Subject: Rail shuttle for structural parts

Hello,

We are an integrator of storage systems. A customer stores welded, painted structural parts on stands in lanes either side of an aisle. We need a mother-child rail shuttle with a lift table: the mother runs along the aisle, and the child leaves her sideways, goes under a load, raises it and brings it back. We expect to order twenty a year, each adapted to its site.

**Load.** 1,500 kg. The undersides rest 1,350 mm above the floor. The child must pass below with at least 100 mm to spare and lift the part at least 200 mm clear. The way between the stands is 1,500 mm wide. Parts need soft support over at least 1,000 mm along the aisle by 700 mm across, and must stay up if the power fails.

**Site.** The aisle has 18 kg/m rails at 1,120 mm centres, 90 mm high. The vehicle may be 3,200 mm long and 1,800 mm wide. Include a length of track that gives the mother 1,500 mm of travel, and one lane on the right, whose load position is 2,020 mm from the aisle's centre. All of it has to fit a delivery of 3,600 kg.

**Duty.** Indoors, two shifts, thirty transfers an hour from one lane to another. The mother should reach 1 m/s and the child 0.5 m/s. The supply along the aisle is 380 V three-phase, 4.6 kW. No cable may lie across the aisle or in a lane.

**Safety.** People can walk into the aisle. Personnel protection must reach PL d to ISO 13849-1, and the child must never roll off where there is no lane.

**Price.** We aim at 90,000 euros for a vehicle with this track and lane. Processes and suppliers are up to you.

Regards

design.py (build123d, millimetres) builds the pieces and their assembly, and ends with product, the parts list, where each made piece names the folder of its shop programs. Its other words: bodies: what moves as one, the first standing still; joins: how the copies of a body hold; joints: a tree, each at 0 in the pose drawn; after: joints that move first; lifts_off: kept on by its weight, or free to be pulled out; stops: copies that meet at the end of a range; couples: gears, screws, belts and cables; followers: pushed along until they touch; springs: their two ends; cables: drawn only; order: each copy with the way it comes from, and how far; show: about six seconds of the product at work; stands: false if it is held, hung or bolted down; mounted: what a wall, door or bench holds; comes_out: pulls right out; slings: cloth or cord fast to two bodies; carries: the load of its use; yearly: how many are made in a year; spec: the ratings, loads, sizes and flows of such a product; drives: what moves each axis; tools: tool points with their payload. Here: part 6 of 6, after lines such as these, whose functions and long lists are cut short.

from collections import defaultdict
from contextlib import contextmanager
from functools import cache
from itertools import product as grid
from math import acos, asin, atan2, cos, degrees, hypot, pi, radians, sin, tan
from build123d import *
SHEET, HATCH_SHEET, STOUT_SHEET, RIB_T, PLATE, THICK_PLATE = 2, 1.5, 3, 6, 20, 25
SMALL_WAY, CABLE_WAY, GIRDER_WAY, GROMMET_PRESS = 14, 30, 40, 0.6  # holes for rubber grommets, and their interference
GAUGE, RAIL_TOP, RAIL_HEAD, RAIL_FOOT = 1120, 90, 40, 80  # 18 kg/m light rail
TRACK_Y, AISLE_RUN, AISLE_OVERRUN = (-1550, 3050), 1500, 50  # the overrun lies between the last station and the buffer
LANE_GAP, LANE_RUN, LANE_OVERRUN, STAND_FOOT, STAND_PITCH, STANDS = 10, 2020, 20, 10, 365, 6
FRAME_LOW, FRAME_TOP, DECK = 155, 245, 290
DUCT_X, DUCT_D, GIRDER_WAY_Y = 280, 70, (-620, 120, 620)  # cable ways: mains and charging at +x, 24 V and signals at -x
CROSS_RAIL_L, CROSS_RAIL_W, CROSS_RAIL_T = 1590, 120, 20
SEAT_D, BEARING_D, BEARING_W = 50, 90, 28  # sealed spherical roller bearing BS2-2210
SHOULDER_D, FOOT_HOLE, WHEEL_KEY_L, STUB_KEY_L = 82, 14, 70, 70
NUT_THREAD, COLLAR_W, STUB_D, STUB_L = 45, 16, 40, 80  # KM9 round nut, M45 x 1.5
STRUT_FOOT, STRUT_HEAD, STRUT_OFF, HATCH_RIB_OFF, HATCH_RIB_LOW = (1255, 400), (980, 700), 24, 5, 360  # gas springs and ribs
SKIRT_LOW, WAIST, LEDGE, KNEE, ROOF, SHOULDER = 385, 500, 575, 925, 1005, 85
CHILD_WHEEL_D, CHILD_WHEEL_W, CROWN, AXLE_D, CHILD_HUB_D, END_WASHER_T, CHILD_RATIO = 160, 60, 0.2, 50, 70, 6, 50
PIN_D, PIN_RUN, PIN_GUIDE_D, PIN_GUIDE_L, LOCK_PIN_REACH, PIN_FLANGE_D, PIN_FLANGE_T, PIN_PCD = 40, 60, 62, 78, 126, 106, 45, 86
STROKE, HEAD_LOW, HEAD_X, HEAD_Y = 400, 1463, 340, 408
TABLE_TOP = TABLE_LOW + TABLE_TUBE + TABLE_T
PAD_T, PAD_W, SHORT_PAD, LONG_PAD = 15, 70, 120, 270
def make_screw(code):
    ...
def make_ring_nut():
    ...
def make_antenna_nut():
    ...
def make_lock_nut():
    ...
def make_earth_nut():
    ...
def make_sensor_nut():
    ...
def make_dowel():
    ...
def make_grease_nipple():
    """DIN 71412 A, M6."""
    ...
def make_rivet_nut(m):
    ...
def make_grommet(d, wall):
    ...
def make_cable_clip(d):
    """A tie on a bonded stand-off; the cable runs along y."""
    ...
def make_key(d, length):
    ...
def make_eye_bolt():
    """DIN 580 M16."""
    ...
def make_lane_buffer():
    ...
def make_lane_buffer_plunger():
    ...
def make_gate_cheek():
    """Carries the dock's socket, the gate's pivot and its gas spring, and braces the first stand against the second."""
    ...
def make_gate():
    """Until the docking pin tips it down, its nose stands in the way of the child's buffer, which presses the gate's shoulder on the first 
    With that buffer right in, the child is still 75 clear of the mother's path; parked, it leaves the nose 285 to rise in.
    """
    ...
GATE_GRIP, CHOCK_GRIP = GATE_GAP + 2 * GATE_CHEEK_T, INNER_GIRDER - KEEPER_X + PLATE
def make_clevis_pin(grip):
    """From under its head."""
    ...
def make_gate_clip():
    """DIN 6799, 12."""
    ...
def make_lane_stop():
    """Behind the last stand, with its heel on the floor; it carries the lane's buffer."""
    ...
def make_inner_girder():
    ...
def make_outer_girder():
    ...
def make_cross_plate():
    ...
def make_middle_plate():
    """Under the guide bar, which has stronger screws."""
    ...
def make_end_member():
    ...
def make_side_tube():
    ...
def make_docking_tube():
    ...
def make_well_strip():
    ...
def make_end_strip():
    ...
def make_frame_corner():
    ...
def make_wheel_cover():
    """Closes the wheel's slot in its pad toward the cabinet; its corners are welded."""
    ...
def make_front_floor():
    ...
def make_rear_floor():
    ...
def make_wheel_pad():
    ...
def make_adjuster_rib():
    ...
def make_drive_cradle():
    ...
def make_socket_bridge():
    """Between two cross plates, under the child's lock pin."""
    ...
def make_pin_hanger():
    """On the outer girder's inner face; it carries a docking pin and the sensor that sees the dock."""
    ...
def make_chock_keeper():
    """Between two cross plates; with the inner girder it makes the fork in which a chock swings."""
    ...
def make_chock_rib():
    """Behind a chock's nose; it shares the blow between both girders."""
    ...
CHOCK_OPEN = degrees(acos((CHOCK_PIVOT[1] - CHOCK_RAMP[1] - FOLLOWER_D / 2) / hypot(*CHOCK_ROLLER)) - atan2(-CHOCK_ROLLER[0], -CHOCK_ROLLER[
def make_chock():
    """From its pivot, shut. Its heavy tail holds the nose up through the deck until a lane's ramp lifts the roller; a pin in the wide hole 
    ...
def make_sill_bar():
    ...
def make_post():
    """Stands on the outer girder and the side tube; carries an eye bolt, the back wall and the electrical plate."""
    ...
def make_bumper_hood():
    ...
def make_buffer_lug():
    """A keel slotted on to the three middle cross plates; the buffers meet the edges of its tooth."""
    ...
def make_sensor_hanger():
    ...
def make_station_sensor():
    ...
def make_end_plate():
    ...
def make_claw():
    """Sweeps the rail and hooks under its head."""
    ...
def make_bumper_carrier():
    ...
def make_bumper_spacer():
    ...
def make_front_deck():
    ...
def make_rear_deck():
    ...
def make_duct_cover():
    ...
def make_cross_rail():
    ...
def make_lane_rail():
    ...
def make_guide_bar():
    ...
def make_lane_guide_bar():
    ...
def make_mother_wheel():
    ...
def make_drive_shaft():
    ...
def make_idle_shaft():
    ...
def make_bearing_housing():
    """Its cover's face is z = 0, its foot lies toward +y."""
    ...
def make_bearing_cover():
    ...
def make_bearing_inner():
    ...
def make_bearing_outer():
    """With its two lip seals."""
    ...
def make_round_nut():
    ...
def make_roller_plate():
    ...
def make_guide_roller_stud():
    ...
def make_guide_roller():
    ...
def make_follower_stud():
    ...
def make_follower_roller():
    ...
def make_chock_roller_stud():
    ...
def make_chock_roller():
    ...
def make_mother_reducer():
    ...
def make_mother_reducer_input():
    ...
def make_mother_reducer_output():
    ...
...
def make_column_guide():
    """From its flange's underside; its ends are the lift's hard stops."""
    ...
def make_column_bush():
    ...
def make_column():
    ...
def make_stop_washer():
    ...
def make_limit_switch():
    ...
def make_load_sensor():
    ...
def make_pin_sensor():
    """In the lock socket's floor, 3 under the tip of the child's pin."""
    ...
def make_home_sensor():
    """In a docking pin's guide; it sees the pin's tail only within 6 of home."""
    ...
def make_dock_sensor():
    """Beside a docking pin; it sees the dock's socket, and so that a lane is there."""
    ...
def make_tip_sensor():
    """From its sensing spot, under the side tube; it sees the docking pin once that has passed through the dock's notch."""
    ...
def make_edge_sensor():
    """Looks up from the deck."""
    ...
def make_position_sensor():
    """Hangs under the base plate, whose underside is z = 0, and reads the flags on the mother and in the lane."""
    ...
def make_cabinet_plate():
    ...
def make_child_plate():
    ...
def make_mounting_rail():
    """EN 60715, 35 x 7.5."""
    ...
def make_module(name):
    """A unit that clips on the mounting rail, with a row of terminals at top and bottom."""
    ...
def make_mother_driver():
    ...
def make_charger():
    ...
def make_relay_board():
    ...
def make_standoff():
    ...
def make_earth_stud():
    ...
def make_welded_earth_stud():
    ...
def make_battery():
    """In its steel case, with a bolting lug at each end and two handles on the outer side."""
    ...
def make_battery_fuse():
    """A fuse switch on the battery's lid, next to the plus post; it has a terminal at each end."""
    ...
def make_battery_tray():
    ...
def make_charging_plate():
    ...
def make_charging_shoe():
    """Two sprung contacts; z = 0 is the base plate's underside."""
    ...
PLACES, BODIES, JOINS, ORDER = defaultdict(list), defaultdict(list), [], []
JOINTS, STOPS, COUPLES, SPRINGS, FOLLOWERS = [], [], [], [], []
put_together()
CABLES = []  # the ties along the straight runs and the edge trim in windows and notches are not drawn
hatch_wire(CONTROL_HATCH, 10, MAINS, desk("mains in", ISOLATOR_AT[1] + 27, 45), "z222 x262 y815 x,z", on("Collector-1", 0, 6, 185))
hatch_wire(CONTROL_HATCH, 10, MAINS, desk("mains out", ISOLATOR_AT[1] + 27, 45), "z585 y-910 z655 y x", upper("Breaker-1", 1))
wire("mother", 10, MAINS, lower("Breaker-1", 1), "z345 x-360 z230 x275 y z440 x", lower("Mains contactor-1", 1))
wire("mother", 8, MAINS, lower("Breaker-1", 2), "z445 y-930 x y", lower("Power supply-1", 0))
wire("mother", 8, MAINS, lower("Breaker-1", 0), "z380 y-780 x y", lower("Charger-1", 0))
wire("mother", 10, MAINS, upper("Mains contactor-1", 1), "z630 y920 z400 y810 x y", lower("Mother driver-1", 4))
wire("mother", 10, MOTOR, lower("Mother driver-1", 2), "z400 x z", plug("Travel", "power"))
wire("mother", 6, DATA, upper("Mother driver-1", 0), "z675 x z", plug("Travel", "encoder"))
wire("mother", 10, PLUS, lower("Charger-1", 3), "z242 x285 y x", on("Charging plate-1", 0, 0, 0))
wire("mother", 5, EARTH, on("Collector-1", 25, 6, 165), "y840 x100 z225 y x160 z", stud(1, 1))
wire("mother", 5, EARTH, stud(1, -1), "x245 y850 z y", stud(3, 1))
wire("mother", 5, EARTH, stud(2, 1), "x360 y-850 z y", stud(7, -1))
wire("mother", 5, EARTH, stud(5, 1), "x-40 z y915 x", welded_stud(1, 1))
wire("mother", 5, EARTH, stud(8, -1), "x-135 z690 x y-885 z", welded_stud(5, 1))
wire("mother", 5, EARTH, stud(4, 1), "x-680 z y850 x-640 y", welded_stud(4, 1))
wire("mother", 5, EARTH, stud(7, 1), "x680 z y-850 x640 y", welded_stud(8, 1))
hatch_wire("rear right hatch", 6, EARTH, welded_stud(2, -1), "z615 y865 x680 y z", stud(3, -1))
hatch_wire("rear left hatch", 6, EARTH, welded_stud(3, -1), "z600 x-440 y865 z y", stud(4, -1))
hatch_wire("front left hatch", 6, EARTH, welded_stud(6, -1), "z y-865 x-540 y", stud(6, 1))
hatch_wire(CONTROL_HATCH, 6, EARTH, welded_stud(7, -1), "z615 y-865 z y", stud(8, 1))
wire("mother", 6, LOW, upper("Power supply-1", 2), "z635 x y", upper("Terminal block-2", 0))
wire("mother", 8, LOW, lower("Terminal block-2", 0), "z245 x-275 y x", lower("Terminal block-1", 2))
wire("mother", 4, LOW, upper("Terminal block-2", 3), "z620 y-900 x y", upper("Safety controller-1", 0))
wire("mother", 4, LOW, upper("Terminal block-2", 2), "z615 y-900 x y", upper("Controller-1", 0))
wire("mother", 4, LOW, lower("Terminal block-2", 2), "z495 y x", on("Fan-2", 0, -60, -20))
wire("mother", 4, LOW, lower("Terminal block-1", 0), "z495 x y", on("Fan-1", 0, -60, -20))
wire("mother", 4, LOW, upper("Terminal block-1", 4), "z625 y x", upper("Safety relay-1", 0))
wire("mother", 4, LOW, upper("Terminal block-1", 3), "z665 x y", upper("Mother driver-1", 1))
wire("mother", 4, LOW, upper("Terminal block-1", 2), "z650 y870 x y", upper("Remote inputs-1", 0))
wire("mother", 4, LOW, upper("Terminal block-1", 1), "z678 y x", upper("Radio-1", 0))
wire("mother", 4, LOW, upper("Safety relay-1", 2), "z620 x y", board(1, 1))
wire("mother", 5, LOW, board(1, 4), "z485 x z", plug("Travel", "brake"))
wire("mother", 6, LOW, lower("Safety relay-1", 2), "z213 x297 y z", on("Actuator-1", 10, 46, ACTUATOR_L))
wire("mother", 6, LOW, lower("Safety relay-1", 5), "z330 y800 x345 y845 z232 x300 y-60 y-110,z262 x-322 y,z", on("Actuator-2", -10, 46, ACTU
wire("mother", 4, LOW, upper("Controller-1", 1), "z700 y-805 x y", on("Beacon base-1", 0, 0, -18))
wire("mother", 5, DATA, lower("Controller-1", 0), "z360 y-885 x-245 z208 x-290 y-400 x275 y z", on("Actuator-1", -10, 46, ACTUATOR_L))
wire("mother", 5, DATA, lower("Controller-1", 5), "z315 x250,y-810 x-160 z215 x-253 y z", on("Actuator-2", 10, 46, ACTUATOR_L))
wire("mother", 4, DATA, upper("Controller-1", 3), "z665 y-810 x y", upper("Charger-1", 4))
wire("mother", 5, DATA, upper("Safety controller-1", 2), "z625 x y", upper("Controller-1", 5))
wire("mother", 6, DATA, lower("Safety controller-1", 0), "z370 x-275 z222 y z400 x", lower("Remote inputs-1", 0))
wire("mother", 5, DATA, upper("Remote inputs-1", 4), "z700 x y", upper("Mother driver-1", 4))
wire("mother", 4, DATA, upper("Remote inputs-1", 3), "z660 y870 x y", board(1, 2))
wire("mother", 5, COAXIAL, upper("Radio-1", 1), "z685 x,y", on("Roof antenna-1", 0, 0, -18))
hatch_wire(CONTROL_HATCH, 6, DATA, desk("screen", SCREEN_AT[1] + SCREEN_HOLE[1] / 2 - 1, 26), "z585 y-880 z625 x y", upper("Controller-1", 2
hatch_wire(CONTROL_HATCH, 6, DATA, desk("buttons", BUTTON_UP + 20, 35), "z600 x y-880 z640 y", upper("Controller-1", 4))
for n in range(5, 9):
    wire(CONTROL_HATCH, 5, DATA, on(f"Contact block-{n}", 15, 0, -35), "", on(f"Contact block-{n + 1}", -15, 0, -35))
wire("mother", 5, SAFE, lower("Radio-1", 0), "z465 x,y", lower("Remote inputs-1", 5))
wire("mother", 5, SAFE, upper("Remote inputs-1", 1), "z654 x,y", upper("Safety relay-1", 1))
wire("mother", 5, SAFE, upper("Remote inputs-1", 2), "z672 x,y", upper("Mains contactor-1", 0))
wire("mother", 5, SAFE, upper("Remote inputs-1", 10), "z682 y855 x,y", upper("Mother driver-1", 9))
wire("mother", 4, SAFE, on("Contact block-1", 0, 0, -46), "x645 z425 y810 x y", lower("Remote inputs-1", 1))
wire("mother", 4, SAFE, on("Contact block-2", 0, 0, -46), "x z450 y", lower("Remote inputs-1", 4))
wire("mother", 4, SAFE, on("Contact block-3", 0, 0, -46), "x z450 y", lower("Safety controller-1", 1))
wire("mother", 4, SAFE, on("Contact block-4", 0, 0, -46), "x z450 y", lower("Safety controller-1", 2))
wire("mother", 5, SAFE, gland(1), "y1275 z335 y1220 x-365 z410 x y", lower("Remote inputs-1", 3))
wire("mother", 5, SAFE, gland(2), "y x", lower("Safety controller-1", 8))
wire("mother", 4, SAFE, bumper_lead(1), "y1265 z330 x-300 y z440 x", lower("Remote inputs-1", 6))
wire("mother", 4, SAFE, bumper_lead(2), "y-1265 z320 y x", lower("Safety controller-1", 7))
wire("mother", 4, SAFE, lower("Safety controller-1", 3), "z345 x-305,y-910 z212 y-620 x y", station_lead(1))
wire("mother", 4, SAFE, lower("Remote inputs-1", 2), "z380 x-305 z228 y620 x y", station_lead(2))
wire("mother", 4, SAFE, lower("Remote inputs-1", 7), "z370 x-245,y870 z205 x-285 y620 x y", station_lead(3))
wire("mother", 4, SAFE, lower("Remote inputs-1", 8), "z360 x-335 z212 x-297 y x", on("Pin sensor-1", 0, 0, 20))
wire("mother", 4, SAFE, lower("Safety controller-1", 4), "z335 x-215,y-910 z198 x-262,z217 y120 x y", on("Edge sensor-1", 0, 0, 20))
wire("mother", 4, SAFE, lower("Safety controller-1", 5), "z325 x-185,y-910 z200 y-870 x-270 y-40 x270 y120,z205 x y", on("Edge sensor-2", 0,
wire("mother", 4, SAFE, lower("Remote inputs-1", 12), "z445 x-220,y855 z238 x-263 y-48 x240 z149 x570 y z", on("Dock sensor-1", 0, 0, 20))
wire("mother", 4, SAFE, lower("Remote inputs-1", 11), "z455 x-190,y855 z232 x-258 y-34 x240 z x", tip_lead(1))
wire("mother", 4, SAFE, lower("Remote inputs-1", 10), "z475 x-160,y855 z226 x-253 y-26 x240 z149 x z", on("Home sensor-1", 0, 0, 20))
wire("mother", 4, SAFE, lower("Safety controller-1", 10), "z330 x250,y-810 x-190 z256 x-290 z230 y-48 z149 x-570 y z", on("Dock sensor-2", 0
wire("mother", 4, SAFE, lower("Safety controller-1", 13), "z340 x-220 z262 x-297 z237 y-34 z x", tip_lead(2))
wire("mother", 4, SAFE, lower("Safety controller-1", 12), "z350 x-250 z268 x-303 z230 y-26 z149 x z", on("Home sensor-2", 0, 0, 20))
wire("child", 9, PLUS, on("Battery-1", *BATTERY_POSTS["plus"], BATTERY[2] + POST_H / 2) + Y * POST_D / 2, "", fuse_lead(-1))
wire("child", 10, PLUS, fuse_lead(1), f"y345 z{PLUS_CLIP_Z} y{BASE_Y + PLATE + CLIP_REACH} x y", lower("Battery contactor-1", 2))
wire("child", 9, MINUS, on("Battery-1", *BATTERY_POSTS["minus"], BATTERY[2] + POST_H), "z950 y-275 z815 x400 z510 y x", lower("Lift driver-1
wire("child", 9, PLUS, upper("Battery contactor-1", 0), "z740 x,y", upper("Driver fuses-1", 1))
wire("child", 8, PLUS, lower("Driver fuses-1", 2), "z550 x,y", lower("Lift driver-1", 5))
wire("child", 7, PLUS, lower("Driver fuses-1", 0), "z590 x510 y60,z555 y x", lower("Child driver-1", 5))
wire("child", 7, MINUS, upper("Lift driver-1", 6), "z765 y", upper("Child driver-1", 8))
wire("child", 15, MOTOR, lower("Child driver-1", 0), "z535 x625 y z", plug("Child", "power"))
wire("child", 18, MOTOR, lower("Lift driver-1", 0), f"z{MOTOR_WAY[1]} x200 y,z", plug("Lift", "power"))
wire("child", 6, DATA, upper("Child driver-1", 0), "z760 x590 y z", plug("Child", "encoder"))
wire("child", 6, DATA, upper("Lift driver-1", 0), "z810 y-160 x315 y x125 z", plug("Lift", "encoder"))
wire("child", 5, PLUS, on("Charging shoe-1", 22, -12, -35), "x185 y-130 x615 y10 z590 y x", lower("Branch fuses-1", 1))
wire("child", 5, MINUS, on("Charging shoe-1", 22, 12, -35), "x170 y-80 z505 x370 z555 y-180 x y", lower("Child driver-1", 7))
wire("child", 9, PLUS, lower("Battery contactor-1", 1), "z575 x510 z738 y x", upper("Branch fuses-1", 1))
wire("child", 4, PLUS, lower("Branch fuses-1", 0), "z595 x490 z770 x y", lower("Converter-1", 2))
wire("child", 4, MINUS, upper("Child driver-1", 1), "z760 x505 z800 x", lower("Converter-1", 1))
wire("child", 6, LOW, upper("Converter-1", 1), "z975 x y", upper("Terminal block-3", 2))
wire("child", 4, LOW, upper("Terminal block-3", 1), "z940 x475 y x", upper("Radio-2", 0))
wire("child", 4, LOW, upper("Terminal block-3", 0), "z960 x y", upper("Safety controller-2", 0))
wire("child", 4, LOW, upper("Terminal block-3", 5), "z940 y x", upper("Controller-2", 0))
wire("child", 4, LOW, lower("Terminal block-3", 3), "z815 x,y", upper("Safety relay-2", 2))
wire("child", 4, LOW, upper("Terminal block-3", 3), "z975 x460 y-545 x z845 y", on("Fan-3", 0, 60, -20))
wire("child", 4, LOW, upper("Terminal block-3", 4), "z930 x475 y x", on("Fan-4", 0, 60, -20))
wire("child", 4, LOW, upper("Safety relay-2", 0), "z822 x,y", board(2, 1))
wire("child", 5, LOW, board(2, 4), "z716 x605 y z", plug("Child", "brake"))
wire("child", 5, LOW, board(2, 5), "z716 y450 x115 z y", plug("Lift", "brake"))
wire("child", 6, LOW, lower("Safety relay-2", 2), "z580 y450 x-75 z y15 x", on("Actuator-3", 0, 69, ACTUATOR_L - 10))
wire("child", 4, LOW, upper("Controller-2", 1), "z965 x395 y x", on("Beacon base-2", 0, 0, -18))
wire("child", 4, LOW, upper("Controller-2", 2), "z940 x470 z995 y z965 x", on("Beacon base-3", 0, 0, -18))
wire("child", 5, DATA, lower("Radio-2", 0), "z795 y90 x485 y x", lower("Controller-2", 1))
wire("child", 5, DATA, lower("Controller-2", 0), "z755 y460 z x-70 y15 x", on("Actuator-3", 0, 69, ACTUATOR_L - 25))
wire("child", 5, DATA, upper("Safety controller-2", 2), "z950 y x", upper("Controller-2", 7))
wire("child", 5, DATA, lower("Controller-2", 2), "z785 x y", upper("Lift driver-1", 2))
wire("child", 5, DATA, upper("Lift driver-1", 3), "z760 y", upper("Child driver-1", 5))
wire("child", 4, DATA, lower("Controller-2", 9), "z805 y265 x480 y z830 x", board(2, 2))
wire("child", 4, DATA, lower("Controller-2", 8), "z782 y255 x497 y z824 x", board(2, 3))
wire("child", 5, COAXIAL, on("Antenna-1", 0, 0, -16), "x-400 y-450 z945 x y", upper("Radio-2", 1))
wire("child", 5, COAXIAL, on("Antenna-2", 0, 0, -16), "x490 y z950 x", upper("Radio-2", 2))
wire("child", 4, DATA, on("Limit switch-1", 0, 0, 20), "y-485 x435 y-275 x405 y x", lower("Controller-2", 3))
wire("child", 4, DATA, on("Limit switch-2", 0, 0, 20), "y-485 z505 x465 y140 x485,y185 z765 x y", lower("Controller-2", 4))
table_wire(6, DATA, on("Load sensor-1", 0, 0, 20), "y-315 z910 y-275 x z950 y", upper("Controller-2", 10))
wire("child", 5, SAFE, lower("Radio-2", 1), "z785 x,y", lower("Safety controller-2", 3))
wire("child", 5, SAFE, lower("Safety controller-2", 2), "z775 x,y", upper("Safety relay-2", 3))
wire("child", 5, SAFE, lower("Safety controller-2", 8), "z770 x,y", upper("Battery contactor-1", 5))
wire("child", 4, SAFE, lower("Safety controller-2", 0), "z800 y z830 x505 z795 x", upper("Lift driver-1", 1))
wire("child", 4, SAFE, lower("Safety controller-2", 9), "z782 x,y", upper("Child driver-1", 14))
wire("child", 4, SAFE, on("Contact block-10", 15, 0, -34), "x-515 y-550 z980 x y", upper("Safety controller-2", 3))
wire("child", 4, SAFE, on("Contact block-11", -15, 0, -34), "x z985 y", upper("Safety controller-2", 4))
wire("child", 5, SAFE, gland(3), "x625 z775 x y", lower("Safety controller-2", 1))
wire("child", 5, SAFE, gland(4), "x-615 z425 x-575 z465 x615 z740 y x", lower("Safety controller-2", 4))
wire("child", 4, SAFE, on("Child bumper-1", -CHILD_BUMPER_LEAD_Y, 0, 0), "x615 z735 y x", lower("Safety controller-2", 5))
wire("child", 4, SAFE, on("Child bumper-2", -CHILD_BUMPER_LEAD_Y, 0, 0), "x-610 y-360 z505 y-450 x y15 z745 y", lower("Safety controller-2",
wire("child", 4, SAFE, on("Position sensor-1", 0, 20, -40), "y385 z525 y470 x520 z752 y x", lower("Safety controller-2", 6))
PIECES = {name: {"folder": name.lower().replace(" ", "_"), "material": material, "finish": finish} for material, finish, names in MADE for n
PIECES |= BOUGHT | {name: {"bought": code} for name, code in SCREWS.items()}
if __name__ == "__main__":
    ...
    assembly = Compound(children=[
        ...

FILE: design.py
        *[at * make_gate_cheek() for at in PLACES["Gate cheek"]],  # Gate cheek
        *[at * make_gate() for at in PLACES["Gate"]],  # Gate
        *[at * make_clevis_pin(GATE_GRIP) for at in PLACES["Gate pin"]],  # Gate pin
        *[at * make_gate_clip() for at in PLACES["Gate clip"]],  # Gate clip
        *[at * make_gas_spring(GATE_STRUT_L, 140) for at in PLACES["Gate spring"]],  # Gate spring
        *[at * make_lane_rail() for at in PLACES["Lane rail"]],  # Lane rail
        *[at * make_lane_guide_bar() for at in PLACES["Lane guide bar"]],  # Lane guide bar
        *[at * make_lane_stop() for at in PLACES["Lane stop"]],  # Lane stop
        *[at * make_lane_buffer() for at in PLACES["Lane buffer"]],  # Lane buffer
        *[at * make_lane_buffer_plunger() for at in PLACES["Lane buffer plunger"]],  # Lane buffer plunger
        *[at * make_inner_girder() for at in PLACES["Inner girder"]],  # Inner girder
        *[at * make_outer_girder() for at in PLACES["Outer girder"]],  # Outer girder
        *[at * make_cross_plate() for at in PLACES["Cross plate"]],  # Cross plate
        *[at * make_middle_plate() for at in PLACES["Middle plate"]],  # Middle plate
        *[at * make_buffer_lug() for at in PLACES["Buffer lug"]],  # Buffer lug
        *[at * make_socket_bridge() for at in PLACES["Socket bridge"]],  # Socket bridge
        *[at * make_lock_socket() for at in PLACES["Lock socket"]],  # Lock socket
        *[at * make_sensor_hanger() for at in PLACES["Sensor hanger"]],  # Sensor hanger
        *[at * make_pin_hanger() for at in PLACES["Pin hanger"]],  # Pin hanger
        *[at * make_chock_rib() for at in PLACES["Chock rib"]],  # Chock rib
        *[at * make_chock_keeper() for at in PLACES["Chock keeper"]],  # Chock keeper
        *[at * make_adjuster_rib() for at in PLACES["Adjuster rib"]],  # Adjuster rib
        *[at * make_wheel_pad() for at in PLACES["Wheel pad"]],  # Wheel pad
        *[at * make_drive_cradle() for at in PLACES["Drive cradle"]],  # Drive cradle
        *[at * make_side_tube() for at in PLACES["Side tube"]],  # Side tube
        *[at * make_docking_tube() for at in PLACES["Docking tube"]],  # Docking tube
        *[at * make_end_member() for at in PLACES["End member"]],  # End member
        *[at * make_sill_bar() for at in PLACES["Sill bar"]],  # Sill bar
        *[at * make_bumper_hood() for at in PLACES["Bumper hood"]],  # Bumper hood
        *[at * make_frame_corner() for at in PLACES["Frame corner"]],  # Frame corner
        *[at * make_post() for at in PLACES["Post"]],  # Post
        *[at * make_grommet(DUCT_D, PLATE) for at in PLACES["Cable bush 70"]],  # Cable bush 70
        *[at * make_grommet(GIRDER_WAY, PLATE) for at in PLACES["Cable bush 40"]],  # Cable bush 40
        *[at * make_grommet(CABLE_WAY, PLATE) for at in PLACES["Cable bush 30"]],  # Cable bush 30
        *[at * make_well_strip() for at in PLACES["Well strip"]],  # Well strip
        *[at * make_end_strip() for at in PLACES["End strip"]],  # End strip
        *[at * make_bumper_spacer() for at in PLACES["Bumper spacer"]],  # Bumper spacer
        *[at * make_bumper_carrier() for at in PLACES["Bumper carrier"]],  # Bumper carrier
        *[at * make_mother_bumper() for at in PLACES["Mother bumper"]],  # Mother bumper
        *[at * make_earth_stud() for at in PLACES["Earth stud"]],  # Earth stud
        *[at * make_collector() for at in PLACES["Collector"]],  # Collector
        *[at * make_station_sensor() for at in PLACES["Station sensor"]],  # Station sensor
        *[at * make_pin_sensor() for at in PLACES["Pin sensor"]],  # Pin sensor
        *[at * make_edge_sensor() for at in PLACES["Edge sensor"]],  # Edge sensor
        *[at * make_sensor_nut() for at in PLACES["Sensor nut"]],  # Sensor nut

        *[at * make_pin_guide() for at in PLACES["Pin guide"]],  # Pin guide
        *[at * make_pin_bush() for at in PLACES["Pin bush"]],  # Pin bush
        *[at * make_pin() for at in PLACES["Pin"]],  # Pin
        *[at * make_docking_pin() for at in PLACES["Docking pin"]],  # Docking pin
        *[at * make_dock_sensor() for at in PLACES["Dock sensor"]],  # Dock sensor
        *[at * make_home_sensor() for at in PLACES["Home sensor"]],  # Home sensor
        *[at * make_tip_sensor() for at in PLACES["Tip sensor"]],  # Tip sensor
        *[at * make_chock() for at in PLACES["Chock"]],  # Chock
        *[at * make_clevis_pin(CHOCK_GRIP) for at in PLACES["Chock pin"]],  # Chock pin
        *[at * make_chock_roller_stud() for at in PLACES["Chock roller stud"]],  # Chock roller stud
        *[at * make_chock_roller() for at in PLACES["Chock roller"]],  # Chock roller
        *[at * make_actuator() for at in PLACES["Actuator"]],  # Actuator
        *[at * make_actuator_rod() for at in PLACES["Actuator rod"]],  # Actuator rod
        *[at * make_mother_reducer() for at in PLACES["Mother reducer"]],  # Mother reducer
        *[at * make_mother_reducer_input() for at in PLACES["Mother reducer input"]],  # Mother reducer input
        *[at * make_mother_reducer_output() for at in PLACES["Mother reducer output"]],  # Mother reducer output
        *[at * make_cardan_shaft() for at in PLACES["Cardan shaft"]],  # Cardan shaft
        *[at * make_cardan_cap() for at in PLACES["Cardan cap"]],  # Cardan cap
        *[at * make_drive_shaft() for at in PLACES["Drive shaft"]],  # Drive shaft
        *[at * make_bearing_housing() for at in PLACES["Bearing housing"]],  # Bearing housing
        *[at * make_bearing_outer() for at in PLACES["Bearing outer"]],  # Bearing outer
        *[at * make_bearing_inner() for at in PLACES["Bearing inner"]],  # Bearing inner
        *[at * make_bearing_cover() for at in PLACES["Bearing cover"]],  # Bearing cover
        *[at * make_key(SEAT_D, WHEEL_KEY_L) for at in PLACES["Wheel key"]],  # Wheel key
        *[at * make_mother_wheel() for at in PLACES["Mother wheel"]],  # Mother wheel
        *[at * make_round_nut() for at in PLACES["Round nut"]],  # Round nut
        *[at * make_wheel_cover() for at in PLACES["Wheel cover"]],  # Wheel cover
        *[at * make_key(STUB_D, STUB_KEY_L) for at in PLACES["Stub key"]],  # Stub key
        *[at * make_travel_servo() for at in PLACES["Travel servo"]],  # Travel servo
        *[at * make_travel_servo_rotor() for at in PLACES["Travel servo rotor"]],  # Travel servo rotor
        *[at * make_idle_shaft() for at in PLACES["Idle shaft"]],  # Idle shaft
        *[at * make_lock_nut() for at in PLACES["Lock nut"]],  # Lock nut
        *[at * make_roller_plate() for at in PLACES["Roller plate"]],  # Roller plate
        *[at * make_guide_roller() for at in PLACES["Guide roller"]],  # Guide roller
        *[at * make_guide_roller_stud() for at in PLACES["Guide roller stud"]],  # Guide roller stud
        *[at * make_claw() for at in PLACES["Claw"]],  # Claw
        *[at * make_end_plate() for at in PLACES["End plate"]],  # End plate
        *[at * make_rear_deck() for at in PLACES["Rear deck"]],  # Rear deck
        *[at * make_front_deck() for at in PLACES["Front deck"]],  # Front deck
        *[at * make_rivet_nut(5) for at in PLACES["Rivet nut M5"]],  # Rivet nut M5
        *[at * make_grommet(CABLE_WAY, STOUT_SHEET) for at in PLACES["Grommet 30"]],  # Grommet 30
        *[at * make_cross_rail() for at in PLACES["Cross rail"]],  # Cross rail
        *[at * make_guide_bar() for at in PLACES["Guide bar"]],  # Guide bar
        *[at * make_duct_cover() for at in PLACES["Duct cover"]],  # Duct cover
        *[at * make_charging_plate() for at in PLACES["Charging plate"]],  # Charging plate
        *[at * make_front_floor() for at in PLACES["Front floor"]],  # Front floor
        *[at * make_rear_floor() for at in PLACES["Rear floor"]],  # Rear floor
        *[at * make_mounting_rail() for at in PLACES["Mounting rail"]],  # Mounting rail
        *[at * make_cabinet_plate() for at in PLACES["Cabinet plate"]],  # Cabinet plate
        *[at * make_module("Mains contactor") for at in PLACES["Mains contactor"]],  # Mains contactor
        *[at * make_module("Terminal block") for at in PLACES["Terminal block"]],  # Terminal block
        *[at * make_module("Remote inputs") for at in PLACES["Remote inputs"]],  # Remote inputs
        *[at * make_module("Safety relay") for at in PLACES["Safety relay"]],  # Safety relay
        *[at * make_standoff() for at in PLACES["Standoff"]],  # Standoff
        *[at * make_relay_board() for at in PLACES["Relay board"]],  # Relay board
        *[at * make_earth_nut() for at in PLACES["Earth nut"]],  # Earth nut
        *[at * make_mother_driver() for at in PLACES["Mother driver"]],  # Mother driver
        *[at * make_cable_clip(6) for at in PLACES["Cable clip 6"]],  # Cable clip 6
        *[at * make_mullion() for at in PLACES["Mullion"]],  # Mullion
        *[at * make_welded_earth_stud() for at in PLACES["Welded earth stud"]],  # Welded earth stud
        *[at * make_cabinet_rib() for at in PLACES["Cabinet rib"]],  # Cabinet rib
        *[at * make_top_rail() for at in PLACES["Top rail"]],  # Top rail
        *[at * make_fan_sill() for at in PLACES["Fan sill"]],  # Fan sill
        *[at * make_fan_cheek() for at in PLACES["Fan cheek"]],  # Fan cheek
        *[at * make_fan_cheek_edge() for at in PLACES["Fan cheek edge"]],  # Fan cheek edge
        *[at * make_stop_pocket() for at in PLACES["Stop pocket"]],  # Stop pocket
        *[at * make_vent_sill() for at in PLACES["Vent sill"]],  # Vent sill
        *[at * make_vent_cheek() for at in PLACES["Vent cheek"]],  # Vent cheek
        *[at * make_vent_cheek_edge() for at in PLACES["Vent cheek edge"]],  # Vent cheek edge
        *[at * make_grommet(SMALL_WAY, STOUT_SHEET) for at in PLACES["Grommet 14"]],  # Grommet 14
        *[at * make_grille() for at in PLACES["Grille"]],  # Grille
        *[at * make_fan() for at in PLACES["Fan"]],  # Fan
        *[at * make_stop_button() for at in PLACES["Stop button"]],  # Stop button
        *[at * make_contact_block() for at in PLACES["Contact block"]],  # Contact block
        *[at * make_hatch_buffer() for at in PLACES["Hatch buffer"]],  # Hatch buffer
        *[at * make_hatch_seal() for at in PLACES["Hatch seal"]],  # Hatch seal
        *[at * make_roof_antenna() for at in PLACES["Roof antenna"]],  # Roof antenna
        *[at * make_hatch() for at in PLACES["Hatch"]],  # Hatch
        *[at * make_hinge_bar() for at in PLACES["Hinge bar"]],  # Hinge bar
        *[at * make_hatch_rib() for at in PLACES["Hatch rib"]],  # Hatch rib
        *[at * make_ball_stud(STRUT_OFF - HATCH_RIB_OFF - RIB_T) for at in PLACES["Short ball stud"]],  # Short ball stud
        *[at * make_fixed_leaf() for at in PLACES["Fixed leaf"]],  # Fixed leaf
        *[at * make_moving_leaf() for at in PLACES["Moving leaf"]],  # Moving leaf
        *[at * make_latch_body() for at in PLACES["Latch body"]],  # Latch body
        *[at * make_latch_spindle() for at in PLACES["Latch spindle"]],  # Latch spindle
        *[at * make_ring_nut() for at in PLACES["Ring nut"]],  # Ring nut
        *[at * make_handle() for at in PLACES["Handle"]],  # Handle
        *[at * make_latch_cam() for at in PLACES["Latch cam"]],  # Latch cam
        *[at * make_ball_stud(STRUT_OFF) for at in PLACES["Long ball stud"]],  # Long ball stud
        *[at * make_gas_spring(STRUT_L, 325) for at in PLACES["Gas spring"]],  # Gas spring
        *[at * make_back_wall() for at in PLACES["Back wall"]],  # Back wall
        *[at * make_eye_bolt() for at in PLACES["Eye bolt"]],  # Eye bolt
        *[at * make_scanner() for at in PLACES["Scanner"]],  # Scanner
        *[at * make_scanner_canopy() for at in PLACES["Scanner canopy"]],  # Scanner canopy
        *[at * make_scanner_guard() for at in PLACES["Scanner guard"]],  # Scanner guard
        *[at * make_scanner_shim() for at in PLACES["Scanner shim"]],  # Scanner shim
        *[at * make_module("Breaker") for at in PLACES["Breaker"]],  # Breaker
        *[at * make_module("Power supply") for at in PLACES["Power supply"]],  # Power supply
        *[at * make_module("Radio") for at in PLACES["Radio"]],  # Radio
        *[at * make_module("Safety controller") for at in PLACES["Safety controller"]],  # Safety controller
        *[at * make_module("Controller") for at in PLACES["Controller"]],  # Controller
        *[at * make_charger() for at in PLACES["Charger"]],  # Charger
        *[at * make_cable_clip(10) for at in PLACES["Cable clip 10"]],  # Cable clip 10
        *[at * make_beacon_base() for at in PLACES["Beacon base"]],  # Beacon base
        *[at * make_beacon_lens() for at in PLACES["Beacon lens"]],  # Beacon lens
        *[at * make_control_hatch() for at in PLACES["Control hatch"]],  # Control hatch
        *[at * make_screen_case() for at in PLACES["Screen case"]],  # Screen case
        *[at * make_screen_glass() for at in PLACES["Screen glass"]],  # Screen glass
        *[at * make_isolator() for at in PLACES["Isolator"]],  # Isolator
        *[at * make_legend_holder() for at in PLACES["Legend holder"]],  # Legend holder
        *[at * make_lamp() for at in PLACES["Yellow lamp"]],  # Yellow lamp
        *[at * make_push_button() for at in PLACES["Green button"]],  # Green button
        *[at * make_push_button() for at in PLACES["Red button"]],  # Red button
        *[at * make_selector() for at in PLACES["Selector"]],  # Selector
        *[at * make_lamp() for at in PLACES["Red lamp"]],  # Red lamp
        *[at * make_base_plate() for at in PLACES["Base plate"]],  # Base plate
        *[at * make_side_plate() for at in PLACES["Side plate"]],  # Side plate
        *[at * make_follower_bar() for at in PLACES["Follower bar"]],  # Follower bar
        *[at * make_chain_cheek() for at in PLACES["Chain cheek"]],  # Chain cheek
        *[at * make_bulkhead() for at in PLACES["Bulkhead"]],  # Bulkhead
        *[at * make_arm_lug() for at in PLACES["Arm lug"]],  # Arm lug
        *[at * make_gate_lug() for at in PLACES["Gate lug"]],  # Gate lug
        *[at * make_gate_buffer() for at in PLACES["Gate buffer"]],  # Gate buffer
        *[at * make_gate_buffer_plunger() for at in PLACES["Gate buffer plunger"]],  # Gate buffer plunger
        *[at * make_position_sensor() for at in PLACES["Position sensor"]],  # Position sensor
        *[at * make_follower_roller() for at in PLACES["Follower roller"]],  # Follower roller
        *[at * make_follower_stud() for at in PLACES["Follower stud"]],  # Follower stud
        *[at * make_charging_shoe() for at in PLACES["Charging shoe"]],  # Charging shoe
        *[at * make_idle_axle() for at in PLACES["Idle axle"]],  # Idle axle
        *[at * make_flange_bearing() for at in PLACES["Flange bearing"]],  # Flange bearing
        *[at * make_bearing_insert() for at in PLACES["Bearing insert"]],  # Bearing insert
        *[at * make_key(AXLE_D, WHEEL_KEY) for at in PLACES["Axle key"]],  # Axle key
        *[at * make_child_wheel() for at in PLACES["Child wheel"]],  # Child wheel
        *[at * make_end_washer() for at in PLACES["End washer"]],  # End washer
        *[at * make_middle_axle() for at in PLACES["Middle axle"]],  # Middle axle
        *[at * make_key(AXLE_D, DRIVE_KEY) for at in PLACES["Sprocket key"]],  # Sprocket key
        *[at * make_sprocket() for at in PLACES["Sprocket"]],  # Sprocket
        *[at * make_drive_axle() for at in PLACES["Drive axle"]],  # Drive axle
        *[at * make_child_reducer() for at in PLACES["Child reducer"]],  # Child reducer
        *[at * make_child_reducer_input() for at in PLACES["Child reducer input"]],  # Child reducer input
        *[at * make_child_reducer_output() for at in PLACES["Child reducer output"]],  # Child reducer output
        *[at * make_torque_arm() for at in PLACES["Torque arm"]],  # Torque arm
        *[at * make_arm_bush() for at in PLACES["Arm bush"]],  # Arm bush
        *[at * make_child_servo() for at in PLACES["Child servo"]],  # Child servo
        *[at * make_child_servo_rotor() for at in PLACES["Child servo rotor"]],  # Child servo rotor
        *[at * make_tensioner() for at in PLACES["Tensioner"]],  # Tensioner
        *[at * make_chain() for at in PLACES["Chain"]],  # Chain
        *[at * make_chain_tray() for at in PLACES["Chain tray"]],  # Chain tray
        *[at * make_main_box() for at in PLACES["Main box"]],  # Main box
        *[at * make_main_box_input() for at in PLACES["Main box input"]],  # Main box input
        *[at * make_main_box_output() for at in PLACES["Main box output"]],  # Main box output
        *[at * make_short_coupling() for at in PLACES["Short coupling"]],  # Short coupling
        *[at * make_side_box() for at in PLACES["Side box"]],  # Side box
        *[at * make_side_box_input() for at in PLACES["Side box input"]],  # Side box input
        *[at * make_side_box_output() for at in PLACES["Side box output"]],  # Side box output
        *[at * make_jack() for at in PLACES["Jack"]],  # Jack
        *[at * make_long_coupling() for at in PLACES["Long coupling"]],  # Long coupling
        *[at * make_jack_input() for at in PLACES["Jack input"]],  # Jack input
        *[at * make_ball_screw() for at in PLACES["Ball screw"]],  # Ball screw
        *[at * make_ball_nut() for at in PLACES["Ball nut"]],  # Ball nut
        *[at * make_jack() for at in PLACES["Counter jack"]],  # Counter jack
        *[at * make_jack_input() for at in PLACES["Counter jack input"]],  # Counter jack input
        *[at * make_ball_screw() for at in PLACES["Counter screw"]],  # Counter screw
        *[at * make_ball_nut() for at in PLACES["Counter nut"]],  # Counter nut
        *[at * make_dowel() for at in PLACES["Dowel"]],  # Dowel
        *[at * make_lift_servo() for at in PLACES["Lift servo"]],  # Lift servo
        *[at * make_lift_servo_rotor() for at in PLACES["Lift servo rotor"]],  # Lift servo rotor
        *[at * make_battery_tray() for at in PLACES["Battery tray"]],  # Battery tray
        *[at * make_battery() for at in PLACES["Battery"]],  # Battery
        *[at * make_child_plate() for at in PLACES["Child plate"]],  # Child plate
        *[at * make_module("Converter") for at in PLACES["Converter"]],  # Converter
        *[at * make_module("Child driver") for at in PLACES["Child driver"]],  # Child driver
        *[at * make_module("Lift driver") for at in PLACES["Lift driver"]],  # Lift driver
        *[at * make_module("Battery contactor") for at in PLACES["Battery contactor"]],  # Battery contactor
        *[at * make_battery_fuse() for at in PLACES["Battery fuse"]],  # Battery fuse
        *[at * make_module("Driver fuses") for at in PLACES["Driver fuses"]],  # Driver fuses
        *[at * make_module("Branch fuses") for at in PLACES["Branch fuses"]],  # Branch fuses
        *[at * make_waist_ring() for at in PLACES["Waist ring"]],  # Waist ring
        *[at * make_skirt() for at in PLACES["Skirt"]],  # Skirt
        *[at * make_neck() for at in PLACES["Neck"]],  # Neck
        *[at * make_ledge_ring() for at in PLACES["Ledge ring"]],  # Ledge ring
        *[at * make_rivet_nut(6) for at in PLACES["Rivet nut M6"]],  # Rivet nut M6
        *[at * make_child_bumper() for at in PLACES["Child bumper"]],  # Child bumper
        *[at * make_limit_switch() for at in PLACES["Limit switch"]],  # Limit switch
        *[at * make_top_plate() for at in PLACES["Top plate"]],  # Top plate
        *[at * make_column_guide() for at in PLACES["Column guide"]],  # Column guide
        *[at * make_column_bush() for at in PLACES["Column bush"]],  # Column bush
        *[at * make_grease_nipple() for at in PLACES["Grease nipple"]],  # Grease nipple
        *[at * make_column() for at in PLACES["Column"]],  # Column
        *[at * make_stop_washer() for at in PLACES["Stop washer"]],  # Stop washer
        *[at * make_foot_ring() for at in PLACES["Foot ring"]],  # Foot ring
        *[at * make_lift_tube() for at in PLACES["Lift tube"]],  # Lift tube
        *[at * make_head_ring() for at in PLACES["Head ring"]],  # Head ring
        *[at * make_antenna_corner() for at in PLACES["Antenna corner"]],  # Antenna corner
        *[at * make_plain_corner() for at in PLACES["Plain corner"]],  # Plain corner
        *[at * make_side_sill() for at in PLACES["Side sill"]],  # Side sill
        *[at * make_side_rib() for at in PLACES["Side rib"]],  # Side rib
        *[at * make_panel_post() for at in PLACES["Panel post"]],  # Panel post
        *[at * make_end_sill() for at in PLACES["End sill"]],  # End sill
        *[at * make_end_rib() for at in PLACES["End rib"]],  # End rib
        *[at * make_antenna_plate() for at in PLACES["Antenna plate"]],  # Antenna plate
        *[at * make_front_left_shoulder() for at in PLACES["Front left shoulder"]],  # Front left shoulder
        *[at * make_rear_left_shoulder() for at in PLACES["Rear left shoulder"]],  # Rear left shoulder
        *[at * make_front_right_shoulder() for at in PLACES["Front right shoulder"]],  # Front right shoulder
        *[at * make_rear_right_shoulder() for at in PLACES["Rear right shoulder"]],  # Rear right shoulder
        *[at * make_roof() for at in PLACES["Roof"]],  # Roof
        *[at * make_stop_guard() for at in PLACES["Stop guard"]],  # Stop guard
        *[at * make_antenna() for at in PLACES["Antenna"]],  # Antenna
        *[at * make_antenna_nut() for at in PLACES["Antenna nut"]],  # Antenna nut
        *[at * make_side_panel() for at in PLACES["Side panel"]],  # Side panel
        *[at * make_end_panel() for at in PLACES["End panel"]],  # End panel
        *[at * make_bellows_frame() for at in PLACES["Bellows frame"]],  # Bellows frame
        *[at * make_bellows() for at in PLACES["Bellows"]],  # Bellows
        *[at * make_lower_cuff() for at in PLACES["Lower cuff"]],  # Lower cuff
        *[at * make_upper_cuff() for at in PLACES["Upper cuff"]],  # Upper cuff
        *[at * make_head_plate() for at in PLACES["Head plate"]],  # Head plate
        *[at * make_bearer() for at in PLACES["Bearer"]],  # Bearer
        *[at * make_table_side() for at in PLACES["Table side"]],  # Table side
        *[at * make_table_cross() for at in PLACES["Table cross"]],  # Table cross
        *[at * make_table_cap() for at in PLACES["Table cap"]],  # Table cap
        *[at * make_table_plate() for at in PLACES["Table plate"]],  # Table plate
        *[at * make_rivet_nut(8) for at in PLACES["Rivet nut M8"]],  # Rivet nut M8
        *[at * make_load_sensor() for at in PLACES["Load sensor"]],  # Load sensor
        *[at * make_short_pad() for at in PLACES["Short pad"]],  # Short pad
        *[at * make_long_pad() for at in PLACES["Long pad"]],  # Long pad
        *[at * make_screw("ISO10642 M10x35") for at in PLACES["Countersunk screw M10x35"]],  # Countersunk screw M10x35
        *[at * make_screw("ISO10642 M10x40") for at in PLACES["Countersunk screw M10x40"]],  # Countersunk screw M10x40
        *[at * make_screw("ISO10642 M6x20") for at in PLACES["Countersunk screw M6x20"]],  # Countersunk screw M6x20
        *[at * make_screw("ISO10642 M8x40") for at in PLACES["Countersunk screw M8x40"]],  # Countersunk screw M8x40
        *[at * make_screw("ISO10642 M8x70") for at in PLACES["Countersunk screw M8x70"]],  # Countersunk screw M8x70
        *[at * make_screw("ISO4017 M12x70") for at in PLACES["Hex bolt M12x70"]],  # Hex bolt M12x70
        *[at * make_screw("ISO4026 M8x12") for at in PLACES["Set screw M8x12"]],  # Set screw M8x12
        *[at * make_screw("ISO4026 M8x8") for at in PLACES["Set screw M8x8"]],  # Set screw M8x8
        *[at * make_screw("ISO4762 M10x25") for at in PLACES["Cap screw M10x25"]],  # Cap screw M10x25
        *[at * make_screw("ISO4762 M10x30") for at in PLACES["Cap screw M10x30"]],  # Cap screw M10x30
        *[at * make_screw("ISO4762 M10x40") for at in PLACES["Cap screw M10x40"]],  # Cap screw M10x40
        *[at * make_screw("ISO4762 M10x45") for at in PLACES["Cap screw M10x45"]],  # Cap screw M10x45
        *[at * make_screw("ISO4762 M12x110") for at in PLACES["Cap screw M12x110"]],  # Cap screw M12x110
        *[at * make_screw("ISO4762 M12x40") for at in PLACES["Cap screw M12x40"]],  # Cap screw M12x40
        *[at * make_screw("ISO4762 M12x45") for at in PLACES["Cap screw M12x45"]],  # Cap screw M12x45
        *[at * make_screw("ISO4762 M14x35") for at in PLACES["Cap screw M14x35"]],  # Cap screw M14x35
        *[at * make_screw("ISO4762 M16x35") for at in PLACES["Cap screw M16x35"]],  # Cap screw M16x35
        *[at * make_screw("ISO4762 M16x80") for at in PLACES["Cap screw M16x80"]],  # Cap screw M16x80
        *[at * make_screw("ISO4762 M3x6") for at in PLACES["Cap screw M3x6"]],  # Cap screw M3x6
        *[at * make_screw("ISO4762 M5x45") for at in PLACES["Cap screw M5x45"]],  # Cap screw M5x45
        *[at * make_screw("ISO4762 M6x12") for at in PLACES["Cap screw M6x12"]],  # Cap screw M6x12
        *[at * make_screw("ISO4762 M6x20") for at in PLACES["Cap screw M6x20"]],  # Cap screw M6x20
        *[at * make_screw("ISO4762 M6x25") for at in PLACES["Cap screw M6x25"]],  # Cap screw M6x25
        *[at * make_screw("ISO4762 M6x30") for at in PLACES["Cap screw M6x30"]],  # Cap screw M6x30
        *[at * make_screw("ISO4762 M6x35") for at in PLACES["Cap screw M6x35"]],  # Cap screw M6x35
        *[at * make_screw("ISO4762 M6x50") for at in PLACES["Cap screw M6x50"]],  # Cap screw M6x50
        *[at * make_screw("ISO4762 M8x20") for at in PLACES["Cap screw M8x20"]],  # Cap screw M8x20
        *[at * make_screw("ISO4762 M8x25") for at in PLACES["Cap screw M8x25"]],  # Cap screw M8x25
        *[at * make_screw("ISO4762 M8x30") for at in PLACES["Cap screw M8x30"]],  # Cap screw M8x30
        *[at * make_screw("ISO4762 M8x35") for at in PLACES["Cap screw M8x35"]],  # Cap screw M8x35
        *[at * make_screw("ISO4762 M8x40") for at in PLACES["Cap screw M8x40"]],  # Cap screw M8x40
        *[at * make_screw("ISO4762 M8x70") for at in PLACES["Cap screw M8x70"]],  # Cap screw M8x70
        *[at * make_screw("ISO7380 M4x10") for at in PLACES["Button screw M4x10"]],  # Button screw M4x10
        *[at * make_screw("ISO7380 M4x12") for at in PLACES["Button screw M4x12"]],  # Button screw M4x12
        *[at * make_screw("ISO7380 M4x6") for at in PLACES["Button screw M4x6"]],  # Button screw M4x6
        *[at * make_screw("ISO7380 M5x10") for at in PLACES["Button screw M5x10"]],  # Button screw M5x10
        *[at * make_screw("ISO7380 M5x12") for at in PLACES["Button screw M5x12"]],  # Button screw M5x12
        *[at * make_screw("ISO7380 M5x14") for at in PLACES["Button screw M5x14"]],  # Button screw M5x14
        *[at * make_screw("ISO7380 M5x16") for at in PLACES["Button screw M5x16"]],  # Button screw M5x16
        *[at * make_screw("ISO7380 M6x12") for at in PLACES["Button screw M6x12"]],  # Button screw M6x12
        *[at * make_screw("ISO7380 M6x16") for at in PLACES["Button screw M6x16"]],  # Button screw M6x16
        *[at * make_screw("ISO7380 M8x20") for at in PLACES["Button screw M8x20"]],  # Button screw M8x20
    ])

product = {
    "name": "Mother-child rail shuttle with lift table",
    "yearly": 20,
    "pieces": PIECES,
    "bodies": dict(BODIES),
    "joins": JOINS,
    "joints": [
        # The mother rests on its rails, and lifts off only when its claws are unscrewed; the aisle is far longer than the piece of track drawn
        # The child leaves the mother to either side: each side has its docking pin, and a chock that only a lane's ramp opens.
        # A lane on the left is the mirror image of the one on the right, with its own dock, gate and ramp; only the right one is drawn
        {"name": "mother travel", "type": "slide", "on": "track", "moves": "mother", "at": [0, 0, RAIL_TOP], "axis": [0, 1, 0], "range": [-AISLE_OVERRUN, AISLE_RUN + AISLE_OVERRUN], "lifts_off": True},
        {"name": "child travel", "type": "slide", "on": "mother", "moves": "child", "at": [0, 0, DECK + CROSS_RAIL_T], "axis": [1, 0, 0], "range": [-LANE_RUN, LANE_RUN + LANE_OVERRUN],
         "after": {"docking pin": PIN_RUN, "left docking pin": PIN_RUN, "left chock": round(CHOCK_OPEN, 1)}, "lifts_off": True, "comes_out": True},
        {"name": "lift", "type": "slide", "on": "child", "moves": "table", "at": [0, 0, ROOF], "axis": [0, 0, 1], "range": [-STROKE, 0]},
        *JOINTS,
    ],
    "stops": STOPS,
    # Guide rollers and cam followers turn only while they touch their rail.
    "couples": COUPLES,
    "followers": FOLLOWERS,
    "springs": SPRINGS,

    # Mother, 380 V 16 A: conductor bar (fused in the store), collector, isolator, breaker (black, 4 x 2.5 mm2). The breaker feeds the power supply, the charger and,
    #   through the contactor, the driver (12 A, 30 A peak). Earth (green): from the collector to the frame and both electrical plates, and from these
    #   to the studs of both cabinets, both back walls and all four hatches.
    # Mother, 24 V 10 A: power supply to both fused terminal blocks (blue), and on to radio, controllers, remote inputs, driver, safety relay and both fans.
    #   The safety relay feeds the relay board and both docking pins' actuators (5 A, one at a time), so a stop takes the power from all three.
    #   Travel motor: driver, orange 4 x 2.5 mm2. Its encoder: driver, grey. Its brake: relay board J4, blue, released by the remote inputs at J2; the second channel (J3, J5) is spare.
    #   Docking pins' actuators: command and end switches at the controller, grey. Beacon: controller's output, blue. Screen, buttons and lamps: controller, grey.
    #   Stop buttons, scanners, bumpers, station and overtravel sensors, the lock socket's pin sensor, both edge sensors, and each docking pin's home, tip and dock sensors:
    #   safety controller (front; the left pin's) and remote inputs (rear; the right pin's), violet, each on two channels or with a test pulse. Their safe outputs, violet: the driver's safe torque off (two channels),
    #   the contactor's coil and the safety relay, whose mirror contacts are read back before each start. Roof antenna: radio, black coaxial.
    # Between the cars: the two safety controllers speak a safe protocol through the radios. A stop device on either car, or 200 ms of silence, stops both.
    #   The mother may travel only while both home sensors see their docking pins drawn back, and besides either her pin sensor sees the child's pin in its socket,
    #   or both edge sensors are free and the child stands on a lane's flag.
    #   The child may cross to a side only while both station sensors are on their flags, that side's dock sensor sees a dock, its tip sensor sees the pin behind that dock,
    #   and the lane is free. The station sensors let go within 80 and a pin passes a dock's edge only at 140, so a pin that is seen out then stands in the notch.
    # Charging, 48 V 25 A: charger, charging plate (red, 2 x 6 mm2); charging shoe, 32 A fuse (red and black, 6 mm2), and on by the main lead and fuse switch to the battery.
    #   The controller lets the charger run (grey) only while the mother stands, so that the supply never feeds her motor and the charger together,
    #   and while both edge sensors see the child, which needs no word from a child with a flat battery.
    # Child, 48 V 80 A: battery, 33 mm of lead, the 80 A fuse switch on its lid, then a sheathed and clipped lead to the contactor and the branch fuses (red and black, 25 mm2).
    #   Behind the contactor each driver has its own fuse: travel 40 A (30 A, 75 A peak, 10 mm2), lift 50 A (40 A, 100 A peak, 16 mm2); the fuses bear the peaks for minutes.
    # Child, 24 V 10 A: converter behind its 10 A fuse, fused terminal block (blue), and on to radio, controllers, safety relay and both fans.
    #   The safety relay feeds the relay board and the lock pin's actuator (5 A).
    #   Travel motor: its driver, orange 4 x 6 mm2. Lift motor: its driver, orange 4 x 10 mm2. Encoders: their drivers, grey.
    #   Brakes: relay board J4 and J5, blue, released by the controller at J2 and J3.
    #   Both beacons: controller's outputs, blue. Lock pin's command and end switches, limit switches and load sensor: controller, grey.
    #   Stop buttons, scanners, bumpers and the position sensor, at whose flags the travel count is set anew: safety controller, violet. Its safe outputs, violet:
    #   each driver's safe torque off (two channels), the contactor's coil and the safety relay, both read back. Antennas: radio, black coaxial.
    # Buttons and lamps are wired at the contact blocks behind them.
    "cables": CABLES,
    "slings": [["Bellows-1", "child", "table"]],  # the bellows fold and are never taut; the stop washers end the lift's travel
    "drives": [
        {"joint": "mother travel", "by": ["Travel servo-1", "Travel servo rotor-1"], "rated": 2650, "peak": 6600, "speed": 1000, "brake": True},
        {"joint": "child travel", "by": ["Child servo-1", "Child servo rotor-1"], "rated": 1750, "peak": 4400, "speed": 500, "brake": True},
        {"joint": "lift", "by": ["Lift servo-1", "Lift servo rotor-1"], "rated": 35000, "peak": 70000, "speed": 30, "brake": True},
        # The pins have no brake: their actuators' screws lock themselves. The mother's brake is open while a docking pin draws her into line.
        {"joint": "docking pin", "by": ["Actuator-1", "Actuator rod-1"], "rated": 1000, "peak": 1200, "speed": 30},
        {"joint": "left docking pin", "by": ["Actuator-2", "Actuator rod-2"], "rated": 1000, "peak": 1200, "speed": 30},
        {"joint": "lock pin", "by": ["Actuator-3", "Actuator rod-3"], "rated": 1000, "peak": 1200, "speed": 30},
    ],
    "tools": [{"on": "Table plate-1", "at": [0, 0, TABLE_TOP + PAD_T], "payload_kg": 1500}],
    "carries": [{"on": [c for c in BODIES["table"] if " pad-" in c], "newtons": 14700}],
    "stands": False,
    "mounted": [c for c in BODIES["track"] if c.startswith(("Floor rail", "Track buffer", "Conductor bar", "Stand foot", "Chock ramp"))] + [f"Station flag-{n}" for n in range(1, 5)],  # the floor anchors are not drawn
    "order": ORDER,
    "show": [
        {"move": {"lift": -STROKE}, "seconds": 1},
        {"move": {"docking pin": PIN_RUN}, "seconds": 0.3},
        {"move": {"child travel": LANE_RUN}, "seconds": 1.3},
        {"move": {"lift": 0}, "seconds": 1},
        {"move": {"child travel": 0}, "seconds": 1.3},
        {"move": {"docking pin": 0, "lock pin": PIN_RUN}, "seconds": 0.3},
        {"move": {"mother travel": AISLE_RUN}, "seconds": 1.5},
    ],
    "spec": {"grams": 3040000, "volts": 380, "watts": 4600},
}
